Hello,

We inspect tanks, piers and ship hulls, and run and repair our own equipment. We need a small tethered underwater camera vehicle that one person can carry and pilot. On some dives it must also carry our self-contained camcorder (52 x 58 x 108 mm, 260 g), whose card and battery we change on deck. We and our sister companies would take 200 a year.

It has to work at 152 m, IP68, in sea and fresh water, from 0 to 50 °C, and float up by itself if the power fails. Complete with camcorder it should weigh no more than 6.5 kg and fit a case 400 x 310 x 370 mm inside. The pilot must be able to look from 70° up to 70° down, and see the tether astern. We want 50 N of thrust ahead without the camcorder and 20 N with it.

It must run from our surface boxes, which give 48 V DC, 8 A at most, and draw no more than 280 W at the vehicle. Our tethers are 76 and 152 m long, with 2.5 mm² a pole and an eight-contact plug. We stock 24 V, 20 W G4 halogen bulbs for the lights and want to go on using them.

Propellers get fouled, and whatever keeps the water out of their drives wears; we pay for both. A pilot should be able to change either on deck with hand tools, without opening the electronics.

We are aiming at a works cost of 6,000 euros, without surface box and tether. We understand that you machine, cut sheet, print plastics and assemble electronics in house, and buy castings, mouldings, forgings, rubber, springs, composites and coatings from the usual suppliers.

Please tell us what you would propose.

Regards,
Operations manager

**Design reasoning**

**What the depth and the case ask for**

At 152 m the sea adds 1.53 MPa. Every sealed wall must bear that, and it presses a 100 mm end cap home with 1.53 × 7,854 mm² = 12 kN. The other hard limits are 280 W, the case, and repairs on a wet deck.

The pilot's view comes first. A flat port can't serve a camera that looks 70° up and down, so the camera tilts inside an acrylic hemisphere. A second dome astern gives a fixed camera its view of the tether. Between them goes a round hull, 100 mm across and 190 mm long.

For thrust I weigh four angled thrusters against two astern and one upright. Four would let the vehicle move sideways, but they add a motor, a bridge and a pair of wearing seals. The pilot can pan by turning the vehicle, so I take three. This serves both the price and the repair bill.

The stern motors could sit in the hull, but their shafts would leave through the dome that the rear camera needs. I put each in its own dry pod, 52 mm across, with a lamp at its nose. The pods lie 82 mm either side of the centre line.

The camcorder could share a bigger hull, but then every card or battery change would open the electronics. It gets a separate tube under the skid, on a polyethylene plate lashed to the runners. The price is drag well below the thrust line, which I come back to below.

**Walls against 1.53 MPa**

The hull is turned from 6061 tube and hard anodised. Its thinnest full ring is 2.25 mm, so the hoop stress is 1.53 × 100 / (2 × 2.25) = 34 MPa, far below yield. Buckling governs: it comes at 2.6 × 69,000 × 0.0225^2.5 / (1.9 − 0.07) = 7 MPa, over four times the load. Stainless steel of the same walls would add about 1.2 kg for the float to lift. The pods go down to 1.75 mm and see 23 MPa. The camcorder's tube has 2 mm and sees 33 MPa; by the same sum neither buckles below 7 MPa. At 200 a year, turning needs no casting tools and gives the sealing bores directly.

The main domes are moulded acrylic, 4.5 mm thick: 1.53 × 47.5 / (2 × 4.5) = 8 MPa in compression. Each beds on a greased 20° cone in the hull's end. Since the sea holds them shut at depth, two M4 tie rods and a pair of rings need only hold them at the surface. Those rods go slack at depth, so a key on the front skid block sits in a seat under the hull and stops the cage of rings, rods and skid from turning.

The camcorder looks through a flat acrylic window, 14 mm thick over a 56 mm aperture: 1.25 × 1.53 × (28/14)² = 8 MPa. At 10 mm it would see 15 MPa, more than I allow acrylic in lasting tension.

A hollow float with 2 mm walls would collapse, so moulded ASA skins enclose rigid closed-cell foam of 0.24 g/cm³.

**Thrust from 280 W**

Each stern propeller is about 98 mm across and turns in a duct 111 mm outside. I estimate 28 N at 0.35 N m. At equal shaft power, thrust falls with diameter to the power 2/3, so 70 mm propellers would give about 45 N for the pair, short of 50 N. The larger ducts make the vehicle 275 mm wide, which the case allows.

The motor is a brushed 36 V, 80 W unit with a 4:1 gearhead. At 1,800 rpm the propeller takes 0.35 × 188 = 66 W. Brushed motors need only a simple reversing bridge, which serves the price. They are wound for 36 V because the tether drops the supply. The pod's bore holds the can in heat-conducting paste and cools it.

The 6 mm shaft is 316 steel. At the peak of 0.65 N m it sees about 29 MPa of shear at its pin hole and, with the notch, roughly 100 MPa, half its yield. Sea pressure pushes it in with 43 N, and thrust adds 28 N, or about 52 N at peak. One 686 ball bearing takes that both ways.

The upright thruster is driven directly: 0.037 N m at 6,000 rpm, for an estimated 7 N. Its jet leaves through notches in the float.

Magnetic couplings would avoid shaft seals but cost more. I use a cartridge of brass and acrylic with two spring-energised lip seals and oil between them, pushed in by hand and held by an O-ring. With nut, propeller, pin and washer off, it pulls out from astern.

The stern propellers sit on a cross pin under a self-locking cap nut, so reversing can't unscrew them. All three propellers differ, and at 200 of each they are cheaper as sintered nylon than as three moulds. One duct fits both sides, so at 400 a year it is moulded in glass-filled nylon.

**Moving the camera**

A 12 mm gearmotor on the cradle walks a pinion round a fixed face gear. The head weighs about 55 g, roughly 10 mm off its axis, so it needs 0.005 N m; the drive is rated at 0.12 N m there. A slip clutch lets go at 0.06 N m on the pinion, or 0.2 N m at the tilt axis, and so protects the teeth at the ±80° stops. Plain brass bushes carry the cradle. A twin motor turns the lens in its M12 × 0.5 thread for focus. It is rated at 0.05 N m, and the thread's friction has to be measured.

Cradle and face gear are sintered nylon, the small gears hobbed acetal. Yoke, skid and ballast hanger are laser cut and bent from 5052 sheet.

**Wires, and getting inside**

Hollow M14 bolts hold the pods to the hull and carry their wires, so one sealed joint does two jobs. Their 10.5 mm bore passes the plugs. The tether lead enters through a potted gland in a block under the float. A separate wire rope on the rear skid block takes the pull.

Two boards stand 40 mm apart on a heat sink plate that seats on the hull. The stack slides in from astern along a keyway, with enough slack in the leads to plug in outside. Different kinds of lead have different sockets.

Assembly starts with pods on the bare hull while a socket can reach the bolts. Then come the upright thruster, the tether block, the stern drives and lamps, the board stack, the camera head and the domes. Each drive gets its cartridge as it goes in. Ducts and propellers follow the domes, then skid, float and payload. Motors, bearings, seals, cameras, bulbs and sensors are bought.

**Against the brief**

- Case: met as modelled, at about 350 x 275 x 330 mm with the camcorder housing. To be checked again with the stand and the extra foam, for which 40 mm of height are free.
- Mass: 5.2 kg estimated against 6.5 kg, before the extra foam and ballast; to be weighed with them.
- 152 m and IP68: to be tested. The stresses above leave a margin, but they don't cover the lamp domes, the ports and the seals. Corrosion where brass and stainless steel touch anodised aluminium isn't shown and needs a salt-water test.
- View: met. The head reaches 80° each way. At 70° the lens axis clears the front ring by about 12 mm, though the ring cuts into the edge of the picture. The rear camera sees the tether.
- Thrust: about 56 N without the camcorder, to be tested. With it, missed. The housing pulls the centre of drag an estimated 31 mm under the thrust line, against a righting moment of about 0.66 N m. At 30° nose down that leaves 0.33 / 0.031 = 11 N, and the processor eases the thrust there. That is the price of a housing that comes off, but 20 N at 30° would also press the vehicle down with 10 N, and the upright thruster can hold only 7 N. At 18° it is 6 N, and that takes a righting moment of 20 × 0.031 / sin 18° = 2.0 N m, so the float must get more foam on top and the skid's runners ballast to match. How much has to be worked out; it costs mass and height, and the trim for floating up must be set anew.
- Power: met at rated loads. Stern motors 187 W, upright motor 29 W, lamps 40 W and a little electronics make about 260 W. On the 76 m tether that is 6.3 A. Above rated loads the processor's 7 A would let through 7 × (48 − 7 × 1.1) = 282 W, so it must also cap the power at 280 W. The 152 m tether can't carry it all: at the processor's limit of 7 A its 2.1 ohm leave only 33 V, so full stern thrust there means dimmed lamps and an idle upright thruster. That stays open: the buyer must say whether it will do, or the tether needs thicker wires.
- Floating up: about 0.5 N at sea with four ballast weights on the bolt. In fresh water they come off and only about 0.1 N remains, which warm water would take away unless trim weights come off too. To be trimmed and tested with and without the housing.
- 0 to 50 °C: to be tested. The lamp domes need water to cool them. Thermistors dim the lamps from 65 °C, but they don't feel the dome, so out of water the firmware holds the lamps to a quarter power after 60 s.
- Camcorder, bulbs and tether plug: bulbs and plug met, the camcorder too if someone steadies the vehicle; a pilot alone needs the stand. The back of the housing unscrews by hand for card and battery, and the vehicle's lead ends in an eight-contact plug.
- Seals and propellers on deck: met with the housing off; with it on, a pilot alone first needs the stand named below. Neither job opens the hull. But the pods share the hull's air through the hollow bolts, and with a cartridge out only the bearing and a narrow gap round the shaft keep spray from it, so the thruster must be dried first, above all the upright one, which opens straight into the hull.
- Cost: not costed; parts and labour must be priced against 6,000 euros before release. Three thrusters, brushed motors, lip seals, turned hulls and printed propellers serve it.

Two dangers remain. With the housing on, the vehicle doesn't stand by itself, and someone must steady it on deck. It can topple onto a hand or foot, and a pilot changing a propeller or the camcorder's battery alone has no hand free, so it needs a loose deck stand that holds it by the payload plate; the stand's width and its room in the case have to be worked out. And an open propeller can cut a hand: the processor stops a dry one only after 20 s, so the tether must be unplugged first, and a label must say so. Neither the stand nor the extra foam and ballast is in the model that follows, and both hold up its release.

design.py (build123d, millimetres) builds the pieces and their assembly, and ends with product, the parts list, where each made piece names the folder of its shop programs. Part 1 of 3:

FILE: design.py
"""Tethered inspection micro ROV with ducted thrusters and a camcorder housing under its skid."""

from math import acos, asin, cos, degrees, pi, radians, sin, sqrt, tan

from build123d import *


# Vehicle axes: X forward, Y to port, Z up, from the hull's axis at the face of the front ring.

# Hull, domes, rings and tie rods
HULL_D, HULL_L, HULL_BORE = 100, 190, 92.2
RING_D, RING_BORE, RING_T, RING_EAR_R = 101.5, 95.4, 5, 5
DOME_R, DOME_WALL, DOME_FLANGE, DOME_SPIGOT_D, DOME_SPIGOT_L = 47.5, 4.5, 5, 92.05, 9
DOME_TAB_R, DOME_TAB_W, DOME_TAB_ANGLE = 52, 6, 30
HULL_X = -RING_T - DOME_FLANGE
OVER_RINGS = HULL_L - 2 * HULL_X
MID_X = -OVER_RINGS / 2
BAND_BORE, BAND_FRONT, BAND_REAR = 88, -34, -134  # thick wall under the ports
BAND_RECESS_D, BAND_RECESSES = 90, [(-27, -56), (-88, -121)]  # leave a collar for the chassis at each end and a ring for the neck's thread
HULL_RECESS, RECESS_RAMP = (95.5, -131, -179), 3  # diameter, from and to
DOME_GROOVE_D, DOME_GROOVE_AT, DOME_GROOVE_W, DOME_LEAD, DOME_LEAD_ANGLE = 95.15, 3, 2.8, 2.6, 15
DOME_SEAT_D, DOME_SEAT_ANGLE, DOME_SEAT_CHAMFER, DOME_ROOT_R = 99.2, 20, 0.9, 1.2  # each dome beds on a greased cone in the hull's end
PRY_D, PRY_FLOOR, PRY_XS = 14, 48, (HULL_X + 5, HULL_X - HULL_L - 5)  # notches behind the domes' flanges, under float and skid
KEYWAY_W, KEYWAY_TO = 6.2, 45.5  # clocks the chassis
ROD_D, ROD_L, ROD_THREAD, ROD_CIRCLE_R, ROD_ANGLE = 4, 222, 12, 52.6, -33
ROD_SPOTS = [(s * ROD_CIRCLE_R * cos(radians(ROD_ANGLE)), s * ROD_CIRCLE_R * sin(radians(ROD_ANGLE))) for s in (1, -1)]
FOOT_HALF, FOOT_Z = 22.5, -58
FOOT_SCREWS = [(7.5, -52.5), (-7.5, -52.5)]
FOOT_THREAD, FOOT_PITCH = 3.5, 0.794  # 6-32 UNC

# Sealed ports: M14 x 1 for the hollow bolts, which pass the leads' plugs; M10 x 1 for gland and sensor
PORT_THREAD, PORT_HOLE, PORT_SPOT_D, PORT_BACK_D, GLAND_THREAD, GLAND_D = 14, 14.5, 24.5, 20, 10, 16
HULL_FLAT, HULL_BACK_FLAT, POD_FLAT, NECK_FLAT = 48.5, 45.2, 23, 47.5
O_RING_GROOVES = {1.5: (1.15, 2), 2: (1.55, 2.65)}  # cord: depth and width
FACE_GROOVE_D, (FACE_GROOVE_DEEP, FACE_GROOVE_W) = 18.8, O_RING_GROOVES[1.5]
SENSOR_X, LIFT_X, BLOCK_X = -41, -82, -120
SADDLE_XS, SADDLE_D = (-46, -90), 24
BOLT_L, BOLT_THREAD_L, BOLT_AF, BOLT_HEAD_D, BOLT_HEAD, BOLT_BORE = 18.5, 16, 17, 19.4, 10, 10.5
BOLT_COLLAR = 3.5  # lifts the hexagon out of its spot face, so that a socket covers all of it clear of the hull's bore
BLOCK_D, BLOCK_H, BLOCK_FLAT, BLOCK_OUTLET, BLOCK_ROOM, BLOCK_TAP, GLAND_TAP = 28, 51.5, 11.5, 24, 28, 11, 14
BLOCK_THREAD_L, BLOCK_SPOT_D, SENSOR_SPOT_D = 18, BLOCK_D + 0.5, GLAND_D + 1
DOWEL_D, DOWEL_L, DOWEL_R, DOWEL_PROUD = 2, 6, 12.2, 2  # clocks the tether block

# Pods and lamps
POD_Y, POD_X, POD_D, POD_L, POD_BORE = 82, -16, 52, 189, 45
POD_WEB_BORE, POD_LAND_BORE, POD_RECESS_D = 38, 35.5, 48.5  # web and land take the ports; the land cools the motor through gap-filler paste
POD_RECESSES = [(-4, -16), (-44, -60), (-88, -171)]
POD_THREAD, SPIGOT_L, SOCKET_SEAL, SOCKET_L, SPIGOT_GROOVE, SPIGOT_PLAY = 46, 14, 7, 15, 3, 0.15  # M46 x 1
LAMP_D, LAMP_L, LAMP_BORE = 54, 67, 44
REFLECTOR_THREAD, REFLECTOR_GRIP, REFLECTOR_FLOOR, REFLECTOR_L, REFLECTOR_RIM, REFLECTOR_AF = 40, 13, -24, 28, 2.5, 41
HOLDER_H, HOLDER_SCREWS = 7, [(0, 6), (0, -6)]  # G4 lamp holder
THERMISTOR_R, THERMISTOR_STUD, THERMISTOR_HEAD = 8, 3.5, 4  # M3, in the back of each reflector

# Thrusters: z runs out along the shaft from the mouth of the cartridge's socket
CONE_L, CONE_TAIL_D, CONE_BORE, CONE_RECESS = 45, 30, 40, (44.5, -35, -43)
CONE_AF, CONE_FLAT_Z = 32, -22  # spanner flats
STERN_X, LIFT_Z = POD_X - POD_L - CONE_L, 68.5
# Each shaft is ground under bearing and seals, and ramps down beyond them: the lips go on over a fitting sleeve, clear of thread and cross hole
STERN_SHAFT_D, STERN_SEAT_D, STERN_THREAD, STERN_SHAFT_END = 6, 5.5, 4, 45
LIFT_SHAFT_D, LIFT_THREAD, LIFT_SHAFT_END = 4, 3, 22.5
LAND_END, RAMP_END, THREAD_RELIEF, GRIND_STOCK = 12, 12.9, (3.1, 1.1), 0.1
SHOULDERS, CLIPS = {4: 6, 6: 7.5}, {4: (3.2, 7, 0.6), 6: (5, 11, 0.7)}  # by shaft: the bearing's shoulder; groove, outside and thickness to DIN 6799
CARTRIDGES = {4: (8, 11, 12, 15), 6: (10, 13, 14, 17)}  # by shaft: diameters of lip seal, socket, sleeve's seat and flange
CARTRIDGE_PLUG, CARTRIDGE_L, CARTRIDGE_FLANGE, CARTRIDGE_GROOVE, OIL_HOLE_Z, OIL_WALL = 7.5, 12, 1.5, -2.5, 5, 1.5
LIP_SEAL_W, LIP_SEAL_ZS = 2.5, (8.5, -CARTRIDGE_PLUG)
BEARING_D, BEARING_W, BEARING_Z, BEARING_SHOULDER = 13, 5, -15, 11.7  # 686 astern, 624 upright
SHAFT_ROOM, SEAL_WALL_FRONT, SEAL_WALL_BACK = 0.3, -7.6, -8.8  # the wall backs the inner lip seal against 77 N at full depth
MOUNT_THREAD, MOUNT_BORE, MOUNT_SEAT_Z, MOUNT_THREAD_Z, MOUNT_NOSE_Z, MOUNT_THREAD_END = 14, 10.52, -18, -25, -19.5, -28
LIFT_PILOT_D, STERN_PILOT_D, STERN_PILOT_Z = BEARING_D - 0.02, CONE_BORE - 0.01, -54.5
STERN_STEM_D, STERN_STEM_BORE, STERN_STEM_Z, DRIVER_HOLE = 18, 14, -38, 7
WASHER_T, STERN_WASHER_T, NUT_GAP, NUT_T, LIFT_NUT_T = 0.8, 1.6, 0.9, 3.2, 2.4
NUT_Z, STERN_HUB_Z = CARTRIDGE_L + WASHER_T + NUT_GAP, CARTRIDGE_L + STERN_WASHER_T + NUT_GAP
PROP_Z = NUT_Z + LIFT_NUT_T
DRIVE_PIN_D, DRIVE_PIN_L, DRIVE_PIN_IN = 2, 12, 2  # drives a stern propeller, whose nylon gives way in a jam before the shaft does
DRIVE_PIN_Z = STERN_HUB_Z + DRIVE_PIN_IN
STERN_MOTOR_Z, STERN_MOTOR_D, STERN_MOTOR_L, STERN_BOSS_D = -104, 36, 86, 22  # the motors lie abreast of the centre of buoyancy
STERN_FLANGE, STERN_SCREW_R, STERN_SET_Z, STERN_SOCKET_D = 5, 14, STERN_MOTOR_Z + 12, 12
LIFT_MOTOR_Z, LIFT_MOTOR_L, LIFT_FLANGE, LIFT_SCREW_R, LIFT_SET_Z, LIFT_SOCKET_D = -34, 58, 3, 9.5, -28, 8.5
NECK_THREAD, NECK_AF, NECK_SPOT_D, NECK_L = 26, 32, 31.5, 26.5
NECK_SEAT = NECK_FLAT - LIFT_Z
DUCT_D, DUCT_BORE, DUCT_FRONT, DUCT_L, DUCT_THREAD, DUCT_HUB = 111, 101, 10, 36, 22, 12
STERN_PITCH, LIFT_PITCH, BLADE_EDGE = 80, 20, 1  # 98 and 45 over the blades: 28 N and 7 N at the motors' rated torque
STERN_HUB_D, STERN_HUB_L, STERN_BLADE_Z, LIFT_HUB_D, LIFT_HUB_L, BLADE_START = 16, 23.5, 16, 11, 12, 60
STERN_SHOULDER_Z = STERN_HUB_Z + STERN_HUB_L + 0.2  # nut and washer seat on the shaft, and leave the hub this end play
HUB_INSERT, KNOB_INSERT = (4, 5.7), (6.4, 9.5)  # hole and length of heat-set inserts M3 and M5
STRUT_CHORD, STRUT_T = 11, 4.4
STRUT_LINE = [(CONE_TAIL_D, -6), (DUCT_BORE, DUCT_FRONT + 6)]  # diameter and z at the hub and at the throat
STERN_BLADE = [(6, 13, 4.6), (13, 18, 4.2), (24, 29, 3.3), (36, 35, 2.5), (44, 30, 2), (48, 18, 1.6)]  # radius, chord, thickness
LIFT_BLADE = [(3.5, 9, 2.4), (8, 12, 2.2), (14, 17, 1.9), (19, 15, 1.7), (22, 10, 1.5)]

# Float
FLOAT_X, FLOAT_A, FLOAT_B = -106, 99, 47
FLOAT_BOTTOM, FLOAT_SEAM, FLOAT_TOP, FLOAT_WALL, FLOAT_EDGE_R = 37, 100, 117, 2, 10
FOAM_DENSITY = 0.24  # g/cm3, rigid closed-cell subsea polyurethane of the 180 m grade
SENSOR_POCKET_D, SENSOR_POCKET_TOP, SENSOR_VENT_W = 22, 62, 8  # open to the bow, and shut off from the jet
CAP_LIP, FLOAT_DRAFT, FLOAT_BORE, NOTCH_DRAFT = 0.6, 1.2, 48, 3
JET_X, JET_W, JET_TOP, NOSE_NOTCH_X, NOSE_NOTCH_Z = -89, 42, 58, -14, 54
FLOAT_SCREW_D, FLOAT_SCREW_HEAD, FLOAT_SCREW_L, FLOAT_SCREW_THREAD = 15, 3.5, 22, 12

# Skid and ballast
SKID_T, SKID_TOP, SKID_BEND_R, SKID_ANGLE, SPINE_HALF, SPINE_FLAT = 3, -55.5, 4.5, 45, 12, 18.4
SKID_BARS = [(44, 55), (87, 99)]  # roots of the legs, from the skid's middle; the spine ends 1 short of each ring
WING_Y = SPINE_FLAT + (SKID_BEND_R + SKID_T) * sin(radians(SKID_ANGLE))
WING_Z = SKID_TOP - (SKID_BEND_R + SKID_T) * (1 - cos(radians(SKID_ANGLE)))
RUNNER_TOP, RUNNER_BOTTOM, TRIM_SPOT = 80, 90, (127, 71)
SKID_BLOCK_L, SKID_BLOCK_HALF, SKID_BLOCK_TOP, SKID_SCREW_Y = 14, 17.5, -48, 13
SKID_SLOT = 6  # the front block slides 1.5 each way, to meet its ring once the skid is in
SKID_SCREW_X = OVER_RINGS / 2 - RING_T - SKID_BLOCK_L / 2
SKID_KEY_X, SKID_KEY_L, SKID_KEY_W, SKID_KEY_TOP, SKID_KEY_LEAD = -26, 6, 5.6, -48.3, 0.3  # clocks skid, rings and tie rods to the hull
KEY_SEAT_W, KEY_SEAT_RUN, KEY_SEAT_FLOOR = 6, 9, 48  # under the hull, aft of the dome's O-ring groove
WEIGHT_D, WEIGHT_T, WEIGHT_BORE, WEIGHTS = 31, 5, 5.5, 4  # it rises with 0.5 N: four on the bolt at sea, none in fresh water
BALLAST_X, BALLAST_Z, HANGER_T, HANGER_BEND_R, HANGER_HALF, HANGER_WEB_HALF = -109, -79, 3, 3, 30, 14
HANGER_GAP, BALLAST_BOLT_L = WEIGHTS * WEIGHT_T + 2, 30
HANGER_SCREWS = [(0, 8), (0, -8)]
HANGER_XS = [BALLAST_X + 22 * k for k in range(-2, 3)]  # level in the middle, with the payload; each station trims 2.5 degrees
LANYARD_X, LANYARD_SCREW, EYE_T, EYE_L = MID_X - SKID_SCREW_X, 5, 2.5, 33  # the strain relief pulls on the rear skid block
KNOB_D, KNOB_L, KNOB_LOBES, KNOB_BOSS_D, KNOB_HOLE = 37.5, 34.5, 8, 14, 14.8  # its boss reaches through the front ear to the weights

# Payload plate and camcorder housing
PLATE_FRONT, PLATE_L, PLATE_HALF, PLATE_TOP, PLATE_T = -36, 134, 80, -116.5, 12
PLATE_CHAMFER = PLATE_HALF + PLATE_TOP - (WING_Y + WING_Z - SKID_T * sqrt(2))
RUNNER_TIE_XS, RUNNER_TIE_Y, HOUSING_TIE_XS, CLAMP_XS, STRAP_Y = (-76, -105, -134), 69, (-45, -70, -95), (-128, -154), 26
TIE_W, TIE_T, TIE_HOLE, CLAMP_SLOT = 4.8, 1.3, 6, 14
HOUSING_X, HOUSING_Z, HOUSING_D, HOUSING_L, HOUSING_THREAD = -21, -165, 86, 174, 80  # the tube runs under both hose clips
COLLAR_D, COLLAR_L, HOOD_SEAT_D, HOOD_SEAT_L, HOOD_D, HOOD_REACH = 94, 14, 89, 5, 95, 13  # the hood screws on, M89 x 1
WINDOW_D, WINDOW_T, WINDOW_SEAL_Z, APERTURE, LEDGE_Z = 70, 14, -11, 56, -21  # 8 MPa at full depth
GASKET_T, GASKET_SQUEEZE = 1, 0.2  # beds the window on its ledge
WINDOW_SEAT = WINDOW_T + GASKET_T - GASKET_SQUEEZE
CLAMP_RING_D, CLAMP_RING_BORE, CLAMP_RING_T, WINDOW_SCREW_R, WINDOW_SCREWS, WINDOW_TAP = 87.5, 60, 3, 38.5, 12, 6
CLAMP_RING_BEVEL, PLATE_EDGE = 1.2, 1.5
SHOULDER_Z = -34  # the front pad seats here
HOUSING_RECESS = (82, SHOULDER_Z, SOCKET_L + 4 - HOUSING_L)
BACK_L, BACK_BORE, BACK_CORD, BACK_FLUTES, FLUTE_D, FLUTE_R, FLUTE_L = 14, 70, 2, 12, 14, 47.5, 11  # unscrews by hand aft of the plate
CAMCORDER, PAD_T, PAD_ZS, PAD_SQUEEZE, PAD_CORNER_R = (52, 58, 108), 12, (SHOULDER_Z - 12, -124), 0.5, 15.5
PAD_D, STOP_PAD_D, STOP_PAD_BORE, STOP_PAD_FITTED = HOUSING_RECESS[0] + 1, BACK_BORE + 1, 49, 9
CAMCORDER_Z = LEDGE_Z - STOP_PAD_FITTED
BACK_FLOOR = HOUSING_L + CAMCORDER_Z - CAMCORDER[2] - STOP_PAD_FITTED
BACK_PLUG_D, BACK_PLUG_L = 76, BACK_FLOOR + 4  # reaches the camcorder and balances the window: the payload lies level by itself
STOP_PAD_ZS = [CAMCORDER_Z, BACK_FLOOR - HOUSING_L]

# Camera head: z runs along the lens from the tilt axis
TILT_X, TILT_POSE, TILT_SWING = -RING_T, 18, 80
MODULE, PINION_TEETH, SECTOR_TEETH, FOCUS_TEETH, BACKLASH = 0.8, 18, 60, 32, 0.12
TILT_MOTOR, FOCUS_MOTOR = (21, 0, 19), (-MODULE * (PINION_TEETH + FOCUS_TEETH) / 2, 0, 12)
SMALL_MOTOR_SCREWS, CRADLE_WALL, CRADLE_BACK, MOTOR_BOX_W = [(0, 4.5), (0, -4.5)], 1.5, -7.5, 15
CLUTCH_Z, CLUTCH_FLANGE, CLUTCH_L, CLUTCH_BORE, PINION_W = 4.5, 1.2, 9.5, 3.03, 3.5
CLUTCH_WASHER, CLUTCH_DISCS, CLUTCH_SPRING = 1, 4, 1.6  # 2.2 when free: the stack presses with 48 N, and the pinion slips at 0.06 N m
FOCUS_GEAR_Z, FOCUS_GEAR_W, FOCUS_POSE, LENS_D = 16, 4.5, 180 / FOCUS_TEETH, 14
FOCUS_HUB_D, FOCUS_HUB_L, FOCUS_SET_Z = 22, 10.5, 8.3
STOP_PIN_D, STOP_PIN_L, STOP_PIN_SEAT, STOP_PIN_R, STOP_LUG_W = 2, 12, 4, 9.4, 3.5
FOCUS_SWING = 180 - degrees(asin((STOP_PIN_D + STOP_LUG_W) / 2 / STOP_PIN_R))
SECTOR_R, SECTOR_TEETH_R, SECTOR_WINDOW_R, SECTOR_SCREWS = 26.5, 24, 21, [(-12.5, 13), (-12.5, -13)]
CAMERA_SCREWS, CAMERA_Z = [(9.5, 9.5), (-9.5, -9.5)], -1
EAR_Y, EAR_HALF, PIVOT_PLAY, BUSH_D, BUSH_L, PIVOT_HOLE = 32, 19, 0.6, 4.85, 3.2, 5
THRUST_PLAY, THRUST_FLANGE_D, THRUST_BUSH_L = 0.3, 9, 3.2  # the port ear runs between cradle and flange, which holds the depth of the tilt mesh
PIVOT_YS = (EAR_Y - THRUST_PLAY, EAR_Y - PIVOT_PLAY)  # ends of the cradle, port and starboard

# Chassis and boards
BULKHEAD_D, CHASSIS_T, CHASSIS_BEND_R, SINK_T = 91.6, 2, 2, 3
BAR_W, BAR_TAP, BAR_GAP = 6, 8, 1  # the bars end short of the yoke; springs on shoulder screws draw it and the heat sink plate onto the band
BAR_L = BAND_FRONT - BAND_REAR - BAR_GAP
DRAW_SCREW_D, DRAW_SCREW_L = 4, 10
SPRING_D, SPRING_WIRE, SPRING_COILS, SPRING_FREE, SPRING_FITTED = 6.4, 1, 3, 9, DRAW_SCREW_L - BAR_GAP - CHASSIS_T  # 37 N each
CHASSIS_BARS = [(20, 32), (-20, 32), (0, BAR_W / 2 + 0.2 - KEYWAY_TO)]  # the lowest runs in the hull's keyway
STACK_POSTS = [(0, 35), (26, -24), (-26, -24)]
BOARD_D, BOARD_HALF, BOARD_T, SHORT_POST, REAR_POST = 84, 34, 1.6, 6, 20
LONG_POST, POWER_PLUG_H, SIGNAL_PLUG_H = 40, 18, 8  # a Micro-Fit or VH plug lifts to 24 to leave its header, and its wires bend in 8 more
SINK_X = BAND_REAR - SINK_T
POWER_X = SINK_X - SHORT_POST
CONTROL_X = POWER_X - BOARD_T - LONG_POST
REAR_PLATE_X = CONTROL_X - BOARD_T - REAR_POST
WIRE_WAY, SOCKET_Y, SOCKET_STEP, LINK_SOCKET, COMPASS_SOCKET = 38.2, 25, 11, (0, -33), (0, -37)
THERMISTOR_SOCKETS = {1: -5.5, -1: 6.5}  # heights, port and starboard
REAR_CAMERA_SCREWS, COMPASS_Z, COMPASS, COMPASS_SCREWS = [(14, 0), (-14, 0)], -28, (26, 14, 4), [(10, 0), (-10, 0)]
SLACK_X, SLACK_R = -108, 12


# ---------------------------------------------------------------- sketches and features

def half_section(*corners, arcs=None):
    """Half section of a round piece from corners (diameter, z) or (diameter, z, chamfer); arcs: {corner: radius to the next}."""
    spots = [Vector(c[0] / 2, c[1]) for c in corners]
    with BuildSketch(Plane.XZ) as section:
        with BuildLine():
            ends = []
            for k, (corner, spot) in enumerate(zip(corners, spots)):
                cut = corner[2] if len(corner) > 2 else 0
                ends.append([spot + (spots[(k + way) % len(spots)] - spot).normalized() * cut for way in (-1, 1)])
            for k, (come, leave) in enumerate(ends):
                if come != leave:
                    Line(come, leave)
                following = ends[(k + 1) % len(ends)][0]
                if arcs and corners[k] in arcs:
                    RadiusArc(leave, following, arcs[corners[k]])
                else:
                    Line(leave, following)
        make_face()
    return section.sketch


def ring(outer, bore=0, z=0):
    with BuildSketch(Plane.XY.offset(z)) as sketch:
        Circle(outer / 2)
        if bore:
            Circle(bore / 2, mode=Mode.SUBTRACT)
    return sketch.sketch


def circles(d, spots=((0, 0),), plane=Plane.XY, bore=0):
    with BuildSketch(plane) as sketch:
        with Locations(*spots):
            Circle(d / 2)
            if bore:
                Circle(bore / 2, mode=Mode.SUBTRACT)
    return sketch.sketch


def hexagon(across_flats, z=0, outside=0):
    """A hexagon, or with outside, what lies between it and a circle of that diameter."""
    with BuildSketch(Plane.XY.offset(z)) as sketch:
        if outside:
            Circle(outside / 2)
        RegularPolygon(across_flats / 2, 6, major_radius=False, mode=Mode.SUBTRACT if outside else Mode.ADD)
    return sketch.sketch


def oval(inset, z):
    """The float's plan, smaller by inset."""
    with BuildSketch(Plane.XY.offset(z)) as sketch:
        Ellipse(FLOAT_A - inset, FLOAT_B - inset)
    return sketch.sketch


def bolt_circle(radius, count, start=0):
    return [(radius * cos(radians(start + k * 360 / count)), radius * sin(radians(start + k * 360 / count))) for k in range(count)]


def sealed_spigot(thread, shoulder, way, cord=1.5):
    """Corners from a shoulder to the tip of a spigot: lands, groove for an O-ring, relief and thread."""
    deep, wide = O_RING_GROOVES[cord]
    land, groove, relief = thread + 1 - SPIGOT_PLAY, thread + 1 - 2 * deep, thread - 1.6
    near, far = SPIGOT_GROOVE - wide / 2, SPIGOT_GROOVE + wide / 2
    rows = [(land, 0), (land, near), (groove, near), (groove, far), (land, far),
            (land, SOCKET_SEAL - 1), (relief, SOCKET_SEAL - 1), (relief, SOCKET_SEAL + 1), (thread, SOCKET_SEAL + 1), (thread, SPIGOT_L, 0.7)]
    return [(d, shoulder + way * z, *cut) for d, z, *cut in rows]


def sealed_socket(thread, mouth, way):
    """Corners from the mouth to the bottom of the socket for that spigot."""
    rows = [(thread + 1.8, 0), (thread + 1, 1), (thread + 1, SOCKET_SEAL), (thread, SOCKET_SEAL), (thread, SOCKET_L), (thread - 1, SOCKET_L)]
    return [(d, mouth + way * z) for d, z in rows]


def recess(bore, wide, start, end, ramp=0):
    """Corners of a lightening recess in a bore; a ramp leads out of it at its start."""
    return [(bore, start + ramp), (wide, start), (wide, end), (bore, end)]


def seat_depth(d):
    """How far a dome's conical seat lies below the hull's end at this diameter."""
    return (DOME_SEAT_D - d) / 2 * tan(radians(DOME_SEAT_ANGLE))


def involute(angle):
    return tan(angle) - angle


def half_tooth(teeth, radius):
    """Half the angle that a tooth takes at this radius, in radians; pressure angle 20 degrees."""
    pitch_r = MODULE * teeth / 2
    return (pi * MODULE / 2 - BACKLASH) / (2 * pitch_r) + involute(radians(20)) - involute(acos(min(1, pitch_r * cos(radians(20)) / radius)))


def spur_gear(teeth):
    pitch_r = MODULE * teeth / 2
    root_r, tip_r = pitch_r - 1.25 * MODULE, pitch_r + MODULE
    base_r = max(pitch_r * cos(radians(20)), root_r + 0.1)
    with BuildSketch() as sketch:
        with BuildLine():
            for k in range(teeth):
                def spot(r, side, tooth=k):
                    angle = 2 * pi * tooth / teeth + side * half_tooth(teeth, r)
                    return r * cos(angle), r * sin(angle)
                for side in (-1, 1):
                    Line(spot(root_r, side), spot(base_r, side))
                    ThreePointArc(spot(base_r, side), spot(pitch_r, side), spot(tip_r, side))
                Line(spot(tip_r, -1), spot(tip_r, 1))
                Line(spot(root_r, 1), spot(root_r, -1, k + 1))
        make_face()
    return sketch.sketch


def crown_gap(radius, angle):
    """Section of one gap of the tilt sector's face teeth, square to the radius."""
    pitch_r, axis_z = MODULE * PINION_TEETH / 2, EAR_Y - TILT_MOTOR[0]
    rolling_r = radius * PINION_TEETH / SECTOR_TEETH
    slope = tan(acos(pitch_r * cos(radians(20)) / rolling_r))
    half = rolling_r * half_tooth(PINION_TEETH, rolling_r) + BACKLASH
    flank = [(half + (rolling_r - r) * slope, axis_z - r) for r in (pitch_r + 1.2 * MODULE, pitch_r - MODULE)]
    with BuildSketch(Plane.YZ.offset(radius)) as sketch:
        Polygon(*flank, *[(-y, z) for y, z in flank[::-1]], align=None)
    return sketch.sketch.rotate(Axis.Z, angle)


def port_plane(x, angle, radius, origin_x):
    """Looks outward from a tube along z, at vehicle station x; angle 0 is to port, 90 is up."""
    way = Vector(cos(radians(angle)), sin(radians(angle)), 0)
    return Plane(way * radius + Vector(0, 0, x - origin_x), x_dir=(0, 0, 1), z_dir=way)


def face_groove(plane):
    return circles(FACE_GROOVE_D + FACE_GROOVE_W, plane=plane, bore=FACE_GROOVE_D - FACE_GROOVE_W)


def wing_outline():
    """One side frame of the skid: x along the hull, y down the slope from the end of the bend."""
    (a, b), (c, d) = SKID_BARS
    with BuildSketch() as wing:
        Polygon((0, 0), (d, 0), (137, 73), (127, RUNNER_BOTTOM), (0, RUNNER_BOTTOM), align=None)
        fillet(wing.vertices().filter_by(lambda v: v.X > d + 1), 10)
        with BuildSketch(mode=Mode.SUBTRACT) as windows:
            Polygon((-10, 0), (a, 0), (38, RUNNER_TOP), (-10, RUNNER_TOP), align=None)
            with BuildLine():
                Polyline((51, 56), (b, 0), (c, 0), (117, 58))
                ThreePointArc((117, 58), (85, 53), (51, 56))
            make_face()
            with BuildLine():
                Polyline((116, 65), (116, RUNNER_TOP), (49, RUNNER_TOP), (50, 63))
                ThreePointArc((50, 63), (85, 60), (116, 65))
            make_face()
            fillet(windows.vertices().filter_by(lambda v: v.Y > 1), 3)
        mirror(about=Plane.YZ)
    return wing.sketch


def spine_outline(out_to):
    """The skid's flat spine, with the roots of its eight legs and the slots for the front block."""
    with BuildSketch() as spine:
        Rectangle(2 * SKID_BARS[1][1], 2 * SPINE_HALF)
        for a, b in SKID_BARS:
            with Locations(((a + b) / 2, 0), (-(a + b) / 2, 0)):
                Rectangle(b - a, 2 * out_to)
        with Locations((SKID_SCREW_X, SKID_SCREW_Y), (SKID_SCREW_X, -SKID_SCREW_Y)):
            SlotOverall(SKID_SLOT, 3.4, mode=Mode.SUBTRACT)
    return spine.sketch


def wing_plane(side):
    """The outer face of the port (1) or starboard (-1) frame, from the skid's middle."""
    slope = radians(SKID_ANGLE)
    return Plane((0, side * WING_Y, WING_Z), x_dir=(side, 0, 0), z_dir=(0, side * sin(slope), cos(slope)))


def hanger_ear():
    """One ear of the ballast hanger, about the ballast bolt."""
    top = SKID_TOP - SKID_T - HANGER_T - HANGER_BEND_R - BALLAST_Z
    side = [(9, -12), (HANGER_HALF, 2), (HANGER_HALF, top - 4), (HANGER_WEB_HALF, top)]
    with BuildSketch() as ear:
        Polygon(*side, *[(-x, y) for x, y in side[::-1]], align=None)
        fillet(ear.vertices().filter_by(lambda v: v.Y < top - 1), 3)
        Circle(WEIGHT_BORE / 2, mode=Mode.SUBTRACT)
    return ear.sketch


def yoke_base():
    """The camera yoke's flat disc, notched for its ears."""
    flat = EAR_Y - CHASSIS_BEND_R
    with BuildSketch() as base:
        Circle(BULKHEAD_D / 2)
        with Locations((flat + 8, 0), (-flat - 8, 0)):
            Rectangle(20, 2 * EAR_HALF + 2 * CHASSIS_T, mode=Mode.SUBTRACT)
        Rectangle(2 * flat, 2 * EAR_HALF)
        with Locations((0, -8)):
            SlotOverall(36, 20, rotation=90, mode=Mode.SUBTRACT)
        with Locations(*CHASSIS_BARS):
            Circle(DRAW_SCREW_D / 2 + 0.2, mode=Mode.SUBTRACT)
    return base.sketch


def yoke_ear():
    """One ear of the yoke, about the tilt axis."""
    root = BAND_FRONT + CHASSIS_T + CHASSIS_BEND_R - TILT_X
    side = [(root, -EAR_HALF), (-2, -EAR_HALF), (14, -7)]
    with BuildSketch() as ear:
        Polygon(*side, *[(x, -y) for x, y in side[::-1]], align=None)
        fillet(ear.vertices().filter_by(lambda v: v.X > root + 1), 8)
        with Locations(*SECTOR_SCREWS):
            Circle(1.25, mode=Mode.SUBTRACT)
    return ear.sketch


def bend_section(plane, centre, radius, thickness, start, angle):
    """The section of a bend in sheet."""
    with BuildSketch(plane) as section:
        with BuildLine():
            inner, outer = CenterArc(centre, radius, start, angle), CenterArc(centre, radius + thickness, start, angle)
            Line(inner @ 0, outer @ 0)
            Line(inner @ 1, outer @ 1)
        make_face()
    return section.sketch


def strap_loop(thickness):
    """A strap round the housing and over the plate."""
    with BuildSketch() as loop:
        for grow, mode in ((thickness, Mode.ADD), (0, Mode.SUBTRACT)):
            Circle(HOUSING_D / 2 + grow, mode=mode)
            Rectangle(2 * (STRAP_Y - 1.5 + grow), PLATE_TOP - HOUSING_Z + grow, align=(Align.CENTER, Align.MIN), mode=mode)
        fillet(loop.vertices().group_by(Axis.Y)[-1], thickness)
    return loop.sketch


def float_notches():
    """Side view of the jet's outlet and of the notch over the front ring."""
    with BuildSketch(Plane.XZ) as notches:
        with Locations((JET_X - FLOAT_X, JET_TOP - 20)):
            Trapezoid(JET_W + 4, 40, 90 - NOTCH_DRAFT)
        with Locations((NOSE_NOTCH_X - FLOAT_X + 15, NOSE_NOTCH_Z - 20)):
            Trapezoid(33, 40, 90 - NOTCH_DRAFT)
        fillet(notches.vertices(), 3)
    return notches.sketch


def float_round(x, wall, mode=Mode.SUBTRACT):
    """An upright drafted bore or boss of the float at vehicle station x; wall: its corners (diameter, z)."""
    revolve(Pos(x - FLOAT_X) * half_section((0, wall[0][1]), *wall, (0, wall[-1][1])), Axis((x - FLOAT_X, 0, 0), (0, 0, 1)), mode=mode)


def lead_way():
    """End view of the channel for the tether lead under the float."""
    with BuildSketch(Plane.YZ.offset(BLOCK_X - FLOAT_X)) as channel:
        with Locations((0, HULL_FLAT + BLOCK_OUTLET - 15)):
            Trapezoid(24.5, 50, 90 - NOTCH_DRAFT)
        fillet(channel.vertices().group_by(Axis.Y)[-1], 8)
    return channel.sketch


# ---------------------------------------------------------------- hull

def make_hull():
    def end(z, way):
        rows = [(HULL_D, (HULL_D - DOME_SEAT_D) / 2), (DOME_SEAT_D, 0), (HULL_BORE, seat_depth(HULL_BORE), DOME_SEAT_CHAMFER),
                (HULL_BORE, DOME_GROOVE_AT), (DOME_GROOVE_D, DOME_GROOVE_AT),
                (DOME_GROOVE_D, DOME_GROOVE_AT + DOME_GROOVE_W), (HULL_BORE, DOME_GROOVE_AT + DOME_GROOVE_W)]
        return [(d, z + way * depth, *cut) for d, depth, *cut in rows]
    front, rear = BAND_FRONT - HULL_X, BAND_REAR - HULL_X
    bolted = [(x, angle) for x in SADDLE_XS for angle in (0, 180)] + [(BLOCK_X, 90)]
    with BuildPart() as hull:
        revolve(half_section(*end(0, -1), (HULL_BORE, front), (BAND_BORE, front),
                             *[corner for span in BAND_RECESSES for corner in recess(BAND_BORE, BAND_RECESS_D, *span)], (BAND_BORE, rear),
                             (HULL_BORE, rear), *recess(HULL_BORE, *HULL_RECESS, RECESS_RAMP), *end(-HULL_L, 1)[::-1]), Axis.Z)
        for x, angle in bolted:
            seat = port_plane(x, angle, HULL_FLAT, HULL_X)
            extrude(circles(BLOCK_SPOT_D if x == BLOCK_X else PORT_SPOT_D, plane=seat), 5, mode=Mode.SUBTRACT)
            extrude(face_groove(seat), -FACE_GROOVE_DEEP, mode=Mode.SUBTRACT)
            extrude(circles(PORT_HOLE, plane=seat), -10, mode=Mode.SUBTRACT)
            extrude(circles(PORT_BACK_D, plane=port_plane(x, angle, HULL_BACK_FLAT, HULL_X)), -3, mode=Mode.SUBTRACT)
        for x, flat, spot_d, thread in ((LIFT_X, NECK_FLAT, NECK_SPOT_D, NECK_THREAD), (SENSOR_X, HULL_FLAT, SENSOR_SPOT_D, GLAND_THREAD)):
            seat = port_plane(x, 90, flat, HULL_X)
            extrude(circles(spot_d, plane=seat), 5, mode=Mode.SUBTRACT)
            extrude(circles(thread, plane=seat), -10, mode=Mode.SUBTRACT)
        extrude(circles(DOWEL_D + 0.1, plane=port_plane(BLOCK_X + DOWEL_R, 90, HULL_FLAT, HULL_X)), -DOWEL_PROUD - 0.5, mode=Mode.SUBTRACT)
        for x in PRY_XS:
            for angle in (90, 270):
                extrude(circles(PRY_D, plane=port_plane(x, angle, PRY_FLOOR, HULL_X)), 5, mode=Mode.SUBTRACT)
        with BuildSketch(port_plane(SKID_KEY_X, 270, KEY_SEAT_FLOOR, HULL_X)):
            SlotCenterToCenter(KEY_SEAT_RUN, KEY_SEAT_W)
        extrude(amount=5, mode=Mode.SUBTRACT)
        with Locations((0, 0, rear)):
            Box(KEYWAY_W, KEYWAY_TO, front - rear, align=(Align.CENTER, Align.MAX, Align.MIN), mode=Mode.SUBTRACT)
    return hull.part


def dome_body(spigot):
    """spigot: its corners from the flange to the tip."""
    inner, rim, end = DOME_R - DOME_WALL, HULL_D - 0.2, spigot[-1][1]
    with BuildPart() as dome:
        revolve(half_section((0, DOME_R), (2 * DOME_R, 0), (HULL_D, 0), (rim, -DOME_FLANGE - seat_depth(rim)), *spigot,
                             (2 * inner + 0.4, end), (2 * inner, 0), (0, inner),
                             arcs={(0, DOME_R): DOME_R, (2 * inner, 0): -inner}), Axis.Z)
        with BuildSketch():  # removal tabs
            with PolarLocations(DOME_TAB_R - 2, 2):
                Rectangle(4, DOME_TAB_W)
        extrude(amount=-2.5)
    return dome.part


def make_main_dome():
    root, end = -DOME_FLANGE - seat_depth(DOME_SPIGOT_D), -DOME_FLANGE - DOME_SPIGOT_L
    body = dome_body([(DOME_SPIGOT_D, root), (DOME_SPIGOT_D, end + DOME_LEAD), (DOME_SPIGOT_D - 2 * DOME_LEAD * tan(radians(DOME_LEAD_ANGLE)), end)])
    with BuildPart() as dome:
        add(body)
        fillet(dome.edges().sort_by_distance((DOME_SPIGOT_D / 2, 0, root)).filter_by(GeomType.CIRCLE)[0], DOME_ROOT_R)
    return dome.part


def make_dome_ring():
    with BuildPart() as part:
        with BuildSketch() as outline:
            Circle(RING_D / 2)
            lean = acos((RING_D / 2 - RING_EAR_R) / ROD_CIRCLE_R)
            flank = [(RING_D / 2 * cos(lean), -RING_D / 2 * sin(lean)), (ROD_CIRCLE_R + RING_EAR_R * cos(lean), -RING_EAR_R * sin(lean))]
            with PolarLocations(0, 2, ROD_ANGLE):
                Polygon(*flank, *[(x, -y) for x, y in flank[::-1]], align=None)
            with Locations(*ROD_SPOTS):
                Circle(RING_EAR_R)
            Polygon((-FOOT_HALF, FOOT_Z), (FOOT_HALF, FOOT_Z), (FOOT_HALF + 5, FOOT_Z + 20), (-FOOT_HALF - 5, FOOT_Z + 20), align=None)
            fillet(outline.vertices().filter_by(lambda v: FOOT_HALF + 1 < abs(v.X) < FOOT_HALF + 5 and v.Y < 0), 8)
            fillet(outline.vertices().group_by(Axis.Y)[0], 3)
            Circle(RING_BORE / 2, mode=Mode.SUBTRACT)
        extrude(amount=RING_T)
        extrude(circles(ROD_D + 0.3, ROD_SPOTS), RING_T, mode=Mode.SUBTRACT)
        extrude(circles(FOOT_THREAD + 0.4, FOOT_SCREWS), RING_T, mode=Mode.SUBTRACT)
    return part.part


def make_tie_rod():
    with BuildPart() as rod:
        extrude(ring(ROD_D), ROD_L)
        chamfer(rod.edges().filter_by(GeomType.CIRCLE), 0.4)
    return rod.part


def make_pod_saddle():
    length = POD_Y - POD_FLAT - HULL_FLAT
    with BuildPart() as saddle:
        revolve(half_section((PORT_HOLE, 0, 0.3), (SADDLE_D, 0, 0.4), (SADDLE_D, length, 0.4), (PORT_HOLE, length, 0.3)), Axis.Z)
    return saddle.part


def make_hollow_bolt():  # stays dry, and carries the wires into a pod or the tether block
    with BuildPart() as bolt:
        revolve(half_section((BOLT_BORE, -BOLT_HEAD, 0.4), (BOLT_HEAD_D, -BOLT_HEAD, 0.6), (BOLT_HEAD_D, 0), (PORT_THREAD, 0),
                             (PORT_THREAD, BOLT_L, 0.7), (BOLT_BORE, BOLT_L, 0.4)), Axis.Z)
        extrude(hexagon(BOLT_AF, -BOLT_COLLAR, outside=BOLT_HEAD_D + 5), -BOLT_HEAD, mode=Mode.SUBTRACT)
    return bolt.part


def make_tether_block():
    outlet = Plane.YZ.offset(BLOCK_FLAT)
    with BuildPart() as block:
        revolve(half_section((PORT_THREAD, 0), (BLOCK_D, 0, 0.3), (BLOCK_D, 34), (14, 41), (14, BLOCK_H, 0.5),
                             (6, BLOCK_H), (6, BLOCK_H - BLOCK_TAP), (5, BLOCK_H - BLOCK_TAP), (5, BLOCK_H - BLOCK_TAP - 3), (0, BLOCK_H - BLOCK_TAP - 4.5),
                             (0, BLOCK_ROOM + 4.7), (9, BLOCK_ROOM + 2), (9, BLOCK_THREAD_L + 1.5), (PORT_THREAD - 1, BLOCK_THREAD_L + 1.5),
                             (PORT_THREAD - 1, BLOCK_THREAD_L), (PORT_THREAD, BLOCK_THREAD_L)), Axis.Z)
        with BuildSketch(outlet):
            Rectangle(BLOCK_D, 2 * BLOCK_H)
        extrude(amount=5, mode=Mode.SUBTRACT)
        extrude(circles(GLAND_THREAD, [(0, BLOCK_OUTLET)], outlet), -GLAND_TAP, mode=Mode.SUBTRACT)
        extrude(circles(GLAND_THREAD - 1, [(0, BLOCK_OUTLET)], outlet), -GLAND_TAP - 3, mode=Mode.SUBTRACT)
        extrude(circles(DOWEL_D, [(-DOWEL_R, 0)]), DOWEL_L - DOWEL_PROUD, mode=Mode.SUBTRACT)
    return block.part


# ---------------------------------------------------------------- pods and lamps

def make_pod_tube():
    nose_bore, thread_end = REFLECTOR_THREAD - 1, SPIGOT_L - REFLECTOR_GRIP - 1
    nose, between, behind_land = POD_RECESSES
    with BuildPart() as pod:
        revolve(half_section((POD_D, -POD_L, 0.3), (POD_D, 0, 0.3), *sealed_spigot(POD_THREAD, 0, 1), (REFLECTOR_THREAD + 0.4, SPIGOT_L, 0.3),
                             (REFLECTOR_THREAD + 0.4, SOCKET_SEAL), (REFLECTOR_THREAD, SOCKET_SEAL),
                             (REFLECTOR_THREAD, thread_end), (nose_bore, thread_end), *recess(nose_bore, POD_RECESS_D, *nose)[:3], (POD_WEB_BORE, nose[1]),
                             *recess(POD_WEB_BORE, POD_RECESS_D, *between)[:3], (POD_LAND_BORE, between[1]),
                             (POD_LAND_BORE, behind_land[0], 1.5), *recess(POD_BORE, POD_RECESS_D, *behind_land)[1:],
                             *sealed_socket(POD_THREAD, -POD_L, 1)[::-1]), Axis.Z)
        for x in SADDLE_XS:
            seat = port_plane(x, 180, POD_FLAT, POD_X)
            extrude(circles(PORT_SPOT_D, plane=seat), 5, mode=Mode.SUBTRACT)
            extrude(face_groove(seat), -FACE_GROOVE_DEEP, mode=Mode.SUBTRACT)
            extrude(circles(PORT_THREAD, plane=seat), -10, mode=Mode.SUBTRACT)
    return pod.part


def lamp_dome_section(socket):
    """Half section of the lamp dome; socket: its corners from the mouth inward."""
    throat = SOCKET_L + 2
    with BuildSketch(Plane.XZ) as section:
        with BuildLine():
            Polyline((LAMP_D / 2 - 0.2, SPIGOT_L), (LAMP_D / 2, 0), *[(d / 2, z) for d, z in socket], (LAMP_BORE / 2, throat))
            Bezier((LAMP_D / 2 - 0.2, SPIGOT_L), (LAMP_D / 2 - 0.8, 36), (13, LAMP_L), (0, LAMP_L))
            Bezier((LAMP_BORE / 2, throat), (LAMP_BORE / 2 - 0.8, 36), (10, LAMP_L - 5), (0, LAMP_L - 5))
            Line((0, LAMP_L), (0, LAMP_L - 5))
        make_face()
    return section.sketch


def make_lamp_dome():
    with BuildPart() as dome:
        revolve(lamp_dome_section(sealed_socket(POD_THREAD, 0, 1) + [(POD_BORE, SOCKET_L + 2)]), Axis.Z)
    return dome.part

def make_reflector():
    with BuildPart() as cup:
        revolve(half_section((37, REFLECTOR_RIM), (43.5, REFLECTOR_RIM, 0.4), (43.5, 0), (REFLECTOR_THREAD - 1.6, 0), (REFLECTOR_THREAD - 1.6, -8),
                             (REFLECTOR_THREAD, -8), (REFLECTOR_THREAD, -REFLECTOR_GRIP), (24, -21), (24, -REFLECTOR_L, 0.5), (6, -REFLECTOR_L), (6, REFLECTOR_FLOOR),
                             (20, REFLECTOR_FLOOR), (20, -17), arcs={(20, -17): -50}), Axis.Z)
        extrude(circles(2, HOLDER_SCREWS), -REFLECTOR_L, mode=Mode.SUBTRACT)
        extrude(circles(3, [(THERMISTOR_R, 0)]), -REFLECTOR_L, mode=Mode.SUBTRACT)
        extrude(hexagon(REFLECTOR_AF, outside=POD_D), REFLECTOR_RIM, mode=Mode.SUBTRACT)
    return cup.part


# ---------------------------------------------------------------- thrusters

def shaft_bores(shaft, thread_end):
    """Corners of the cartridge's socket, the bearing's seat and the motor mount's thread."""
    socket, wall, seat = CARTRIDGES[shaft][1], shaft + SHAFT_ROOM, BEARING_Z + BEARING_W
    return [(socket + 0.8, 0), (socket, -1), (socket, SEAL_WALL_FRONT), (wall, SEAL_WALL_FRONT), (wall, SEAL_WALL_BACK),
            (BEARING_SHOULDER, SEAL_WALL_BACK), (BEARING_SHOULDER, seat), (BEARING_D, seat),
            (BEARING_D, MOUNT_SEAT_Z + 0.5), (MOUNT_THREAD, MOUNT_SEAT_Z), (MOUNT_THREAD, thread_end)]


def mount_nose(pilot):
    """Corners of a motor mount's threaded nose, which clamps the bearing's outer ring."""
    return [(MOUNT_BORE, BEARING_Z), (pilot, BEARING_Z, 0.3), (pilot, MOUNT_NOSE_Z), (MOUNT_THREAD, MOUNT_NOSE_Z - 0.7)]


def shaft_land(d):
    """Corners of a propeller shaft from the bearing's shoulder to the end of the seals' land, with the groove for the clip."""
    (groove, _, thickness), near = CLIPS[d], BEARING_Z + BEARING_W
    far = near + thickness + 0.1
    return [(SHOULDERS[d], BEARING_Z), (d, BEARING_Z), (d, near), (groove, near), (groove, far), (d, far), (d, LAND_END)]


def spanner_flats(z):
    """What is cut from a tail cone or its motor mount for the spanner."""
    with BuildSketch(Plane.XY.offset(z)) as sketch:
        with GridLocations(CONE_AF + 10, 1, 2, 1):
            Rectangle(10, POD_D)
    return sketch.sketch


def make_tail_cone():
    with BuildPart() as cone:
        revolve(half_section(*shaft_bores(STERN_SHAFT_D, MOUNT_THREAD_Z), (CONE_AF - 3, MOUNT_THREAD_Z), (CONE_BORE, MOUNT_THREAD_Z - 3), *recess(CONE_BORE, *CONE_RECESS),
                             (CONE_BORE, -CONE_L - SPIGOT_L, 0.5), *sealed_spigot(POD_THREAD, -CONE_L, -1)[::-1], (POD_D, -CONE_L), (CONE_TAIL_D, -DUCT_HUB),
                             (DUCT_THREAD - 1.6, -DUCT_HUB), (DUCT_THREAD - 1.6, 2 - DUCT_HUB), (DUCT_THREAD, 2 - DUCT_HUB), (DUCT_THREAD, 0, 0.7),
                             arcs={(POD_D, -CONE_L): -75}), Axis.Z)
        extrude(spanner_flats(0), CONE_FLAT_Z, mode=Mode.SUBTRACT)
    return cone.part


def make_stern_motor_mount():  # its collar pilots in the cone, and the motor's boss in its flange
    flange, mouth, boss = STERN_MOTOR_Z + STERN_FLANGE, -CONE_L - SPIGOT_L, STERN_BOSS_D + 0.01
    with BuildPart() as mount:
        revolve(half_section(*mount_nose(12.7), (MOUNT_THREAD, STERN_STEM_Z + 6), (STERN_STEM_D, STERN_STEM_Z + 2), (STERN_STEM_D, STERN_PILOT_Z),
                             (STERN_PILOT_D, STERN_PILOT_Z, 0.5), (STERN_PILOT_D, mouth, 0.3), (STERN_STEM_D, mouth), (STERN_STEM_D, flange),
                             (STERN_MOTOR_D, flange), (STERN_MOTOR_D, STERN_MOTOR_Z, 0.3), (boss, STERN_MOTOR_Z, 0.3), (boss, STERN_MOTOR_Z + 2.3),
                             (STERN_STEM_BORE, STERN_MOTOR_Z + 2.3), (STERN_STEM_BORE, STERN_STEM_Z), (MOUNT_BORE, STERN_STEM_Z + 1.05)), Axis.Z)
        for d, z, depth in ((3.4, flange, -STERN_FLANGE), (DRIVER_HOLE, mouth, STERN_PILOT_Z - mouth)):  # screws and their driver pass the collar
            extrude(circles(d, bolt_circle(STERN_SCREW_R, 4, 45), Plane.XY.offset(z)), depth, mode=Mode.SUBTRACT)
        extrude(circles(4, [(0, STERN_SET_Z)], Plane.YZ), 10, mode=Mode.SUBTRACT)  # way in for the set screw's key
        extrude(spanner_flats(flange), -STERN_FLANGE, mode=Mode.SUBTRACT)
    return mount.part


def make_vertical_motor_mount():  # its nose pilots in the bearing's seat, and the motor's boss in its bore
    flange = LIFT_MOTOR_Z + LIFT_FLANGE
    with BuildPart() as mount:
        revolve(half_section(*mount_nose(LIFT_PILOT_D), (MOUNT_THREAD, flange), (24, flange, 0.3), (24, LIFT_MOTOR_Z, 0.3), (MOUNT_BORE, LIFT_MOTOR_Z, 0.3)), Axis.Z)
        extrude(circles(2.4, bolt_circle(LIFT_SCREW_R, 3, 60), Plane.XY.offset(flange)), -LIFT_FLANGE, mode=Mode.SUBTRACT)
        extrude(circles(3.4, [(0, LIFT_SET_Z)], Plane.YZ), 10, mode=Mode.SUBTRACT)
    return mount.part


def make_stern_shaft():
    end, (relief, wide) = STERN_MOTOR_Z + 4, THREAD_RELIEF
    with BuildPart() as shaft:
        revolve(half_section(*shaft_land(STERN_SHAFT_D), (STERN_SEAT_D, RAMP_END), (STERN_SEAT_D, STERN_SHOULDER_Z), (relief, STERN_SHOULDER_Z),
                             (relief, STERN_SHOULDER_Z + wide), (STERN_THREAD, STERN_SHOULDER_Z + wide), (STERN_THREAD, STERN_SHAFT_END, 0.5),
                             (0, STERN_SHAFT_END), (0, end + 16.8), (6, end + 15), (6, end, 0.3), (STERN_SOCKET_D, end, 0.3), (STERN_SOCKET_D, end + 15),
                             (SHOULDERS[STERN_SHAFT_D], end + 19)), Axis.Z)
        extrude(circles(3, [(0, STERN_SET_Z)], Plane.YZ), 6, mode=Mode.SUBTRACT)
        with Locations(*[Plane((s * STERN_SEAT_D / 2, 0, DRIVE_PIN_Z), z_dir=(s, 0, 0)) for s in (1, -1)]):
            CounterSinkHole((DRIVE_PIN_D + 0.05) / 2, (DRIVE_PIN_D + 0.6) / 2, STERN_SEAT_D / 2, 90)
    return shaft.part


def make_vertical_shaft():
    end = LIFT_MOTOR_Z + 2.5
    with BuildPart() as shaft:
        revolve(half_section(*shaft_land(LIFT_SHAFT_D), (LIFT_THREAD, RAMP_END), (LIFT_THREAD, LIFT_SHAFT_END, 0.4), (0, LIFT_SHAFT_END), (0, end + 9.9),
                             (3, end + 9), (3, end, 0.3), (LIFT_SOCKET_D, end, 0.3), (LIFT_SOCKET_D, end + 12), (SHOULDERS[LIFT_SHAFT_D], end + 14)), Axis.Z)
        extrude(circles(3, [(0, LIFT_SET_Z)], Plane.YZ), 6, mode=Mode.SUBTRACT)
    return shaft.part


def make_thruster_neck():  # takes a 32 mm spanner
    flange = NECK_SEAT + FACE_GROOVE_DEEP
    with BuildPart() as neck:
        revolve(half_section(*shaft_bores(LIFT_SHAFT_D, -NECK_L), (NECK_THREAD, -NECK_L, 0.6), (NECK_THREAD, NECK_SEAT - 1.5), (NECK_THREAD - 1.6, NECK_SEAT - 1.5),
                             (NECK_THREAD - 1.6, NECK_SEAT), (27.4, NECK_SEAT), (27.4, flange), (31, flange), (31, NECK_SEAT + 3),
                             (36, NECK_SEAT + 3, 0.5), (36, NECK_SEAT + 8, 0.5), (24, NECK_SEAT + 8), (17, 0)), Axis.Z)
        extrude(hexagon(NECK_AF, outside=42), -NECK_L, mode=Mode.SUBTRACT)
    return neck.part


def cartridge_core(shaft):
    seal, socket, seat, flange = CARTRIDGES[shaft]
    plug, groove, bore, waist, (outer, inner) = socket - 0.05, socket - 2.4, shaft + SHAFT_ROOM, shaft + 2 * OIL_WALL, LIP_SEAL_ZS
    with BuildPart() as core:
        revolve(half_section((seal, inner, 0.3), (plug, inner, 0.4), *recess(plug, groove, CARTRIDGE_GROOVE - 1, CARTRIDGE_GROOVE + 1), (plug, 0),
                             (flange, 0), (flange, CARTRIDGE_FLANGE), (seat, CARTRIDGE_FLANGE), *recess(seat, waist, OIL_HOLE_Z - 1.5, OIL_HOLE_Z + 2),
                             (seat, CARTRIDGE_L, 0.3), (seal, CARTRIDGE_L, 0.3), *recess(seal, bore, outer, inner + LIP_SEAL_W)), Axis.Z)
        extrude(circles(1, [(0, OIL_HOLE_Z)], Plane.XZ), seat / 2, mode=Mode.SUBTRACT)  # feeds oil to the shaft
    return core.part


def make_cartridge_core():  # of the vertical thruster
    return cartridge_core(LIFT_SHAFT_D)


def make_stern_cartridge_core():
    return cartridge_core(STERN_SHAFT_D)


def cartridge_sleeve(shaft):
    *_, seat, flange = CARTRIDGES[shaft]
    with BuildPart() as sleeve:
        extrude(ring(flange, seat + 0.08), CARTRIDGE_L - CARTRIDGE_FLANGE)
    return sleeve.part


def make_cartridge_sleeve():  # of the vertical thruster
    return cartridge_sleeve(LIFT_SHAFT_D)


def make_stern_cartridge_sleeve():
    return cartridge_sleeve(STERN_SHAFT_D)


def half_chord(pitch, radius, chord):
    """From the middle of a blade's section to its edge, along the helix."""
    return Vector(2 * pi * radius, pitch).normalized() * chord / 2


def one_blade(pitch, blade, middle):
    """A right-handed blade of even pitch."""
    with BuildPart() as one:
        for radius, chord, thickness in blade:
            edge, land = half_chord(pitch, radius, chord), Vector(0, BLADE_EDGE / 2)
            crown = Vector(0, thickness * chord / 2 / edge.X) - land
            with BuildSketch(Plane.YZ.shift_origin((0, 0, middle)).offset(radius)):
                with BuildLine():
                    for side in (1, -1):
                        Bezier(side * (land - edge), side * crown, side * (land + edge))
                        Line(side * (edge + land), side * (edge - land))
                make_face()
        loft()
    return one.part


def make_port_propeller():
    blade = one_blade(STERN_PITCH, STERN_BLADE, STERN_BLADE_Z)
    with BuildPart() as part:
        revolve(half_section((STERN_SEAT_D + 0.2, 0, 0.5), (STERN_HUB_D, 0, 0.5), (STERN_HUB_D, STERN_HUB_L, 1.5), (STERN_SEAT_D + 0.2, STERN_HUB_L)), Axis.Z)
        with PolarLocations(0, 3, BLADE_START):
            add(blade)
        with BuildSketch():  # takes the drive pin, and shuts it in
            Rectangle(DRIVE_PIN_L + 0.4, DRIVE_PIN_D + 0.2)
        extrude(amount=DRIVE_PIN_IN + DRIVE_PIN_D / 2, mode=Mode.SUBTRACT)
    return part.part


def make_starboard_propeller():
    port = make_port_propeller()
    with BuildPart() as part:
        add(port)
        mirror(about=Plane.YZ, mode=Mode.REPLACE)
    return part.part


def make_vertical_propeller():  # screws on and is locked against the shaft nut
    blade, nose_r, (hole, length) = one_blade(LIFT_PITCH, LIFT_BLADE, LIFT_HUB_L / 2), LIFT_HUB_D / 2 - 0.2, HUB_INSERT
    with BuildPart() as part:
        revolve(half_section((hole, 0), (LIFT_HUB_D, 0), (2 * nose_r, LIFT_HUB_L), (0, LIFT_HUB_L + nose_r), (0, LIFT_HUB_L + 2), (4.1, LIFT_HUB_L + 2, 1),
                             (4.4, length + 1), (hole, length + 1), arcs={(2 * nose_r, LIFT_HUB_L): -nose_r}), Axis.Z)
        with PolarLocations(0, 3, BLADE_START):
            add(blade)
    return part.part


def duct_body(hub_bore):
    """hub_bore: its diameters at the front and at the back."""
    lip_r, tail = 2, DUCT_FRONT + DUCT_L
    lip, (root, tip) = (DUCT_D - 4 * lip_r, DUCT_FRONT + lip_r), STRUT_LINE
    slope = 2 * (tip[1] - root[1]) / (tip[0] - root[0])
    with BuildPart() as strut:
        for (d, z), past in ((root, -0.7), (tip, 2.5)):
            with BuildSketch(Plane.YZ.offset(d / 2 + past)):
                with Locations((0, z + past * slope)):
                    Ellipse(STRUT_CHORD / 2, STRUT_T / 2, rotation=90)
        loft()
    with BuildPart() as duct:
        revolve(half_section(lip, (DUCT_D, lip[1]), (DUCT_BORE + 5, tail), (DUCT_BORE + 1, tail), tip,
                             arcs={lip: -lip_r - 0.01, (DUCT_D, lip[1]): -330}), Axis.Z)
        revolve(half_section((hub_bore[0], -DUCT_HUB), (CONE_TAIL_D - 0.2, -DUCT_HUB), root, (CONE_TAIL_D - 0.2, 0), (hub_bore[1], 0)), Axis.Z)
        with PolarLocations(0, 3, 90):
            add(strut.part)
    return duct.part


def make_duct():
    return duct_body((DUCT_THREAD, DUCT_THREAD))


# ---------------------------------------------------------------- float

def make_float_shell():
    with BuildPart() as shell:
        loft([oval(FLOAT_DRAFT, FLOAT_BOTTOM), oval(0, FLOAT_SEAM)])
        loft([oval(FLOAT_WALL + FLOAT_DRAFT, FLOAT_BOTTOM), oval(FLOAT_WALL, FLOAT_SEAM)], mode=Mode.SUBTRACT)
        extrude(circles(HULL_D, plane=Plane.YZ), FLOAT_A + 5, both=True, mode=Mode.SUBTRACT)
        extrude(float_notches(), FLOAT_B + 5, both=True, mode=Mode.SUBTRACT)
        extrude(lead_way(), -FLOAT_A, mode=Mode.SUBTRACT)
    return shell.part


def cap_body(inset):
    """The float's crown, smaller by inset."""
    with BuildPart() as crown:
        loft([oval(inset - CAP_LIP, 0), oval(inset - CAP_LIP + 0.4, FLOAT_TOP - FLOAT_SEAM - inset)])
        fillet(crown.edges().group_by(Axis.Z)[-1], FLOAT_EDGE_R - inset)
    return crown.part


def make_float_cap():
    height, skin = FLOAT_TOP - FLOAT_SEAM, FLOAT_WALL + CAP_LIP
    seat = height - FLOAT_SCREW_HEAD
    with BuildPart() as cap:
        add(cap_body(0))
        add(cap_body(skin), mode=Mode.SUBTRACT)
        float_round(LIFT_X, [(FLOAT_BORE + 3.6, 0), (FLOAT_BORE + 4.4, height - 1)], Mode.ADD)
        float_round(BLOCK_X, [(12, 0), (12.4, seat - 3), (FLOAT_SCREW_D + 5, seat - 3), (FLOAT_SCREW_D + 5.2, height - 1)], Mode.ADD)
        float_round(LIFT_X, [(FLOAT_BORE, 0), (FLOAT_BORE + 0.5, height - 1.5), (FLOAT_BORE + 3, height)])
        float_round(BLOCK_X, [(6.5, 0), (6.8, seat), (FLOAT_SCREW_D + 0.7, seat), (FLOAT_SCREW_D + 1, height)])
    return cap.part
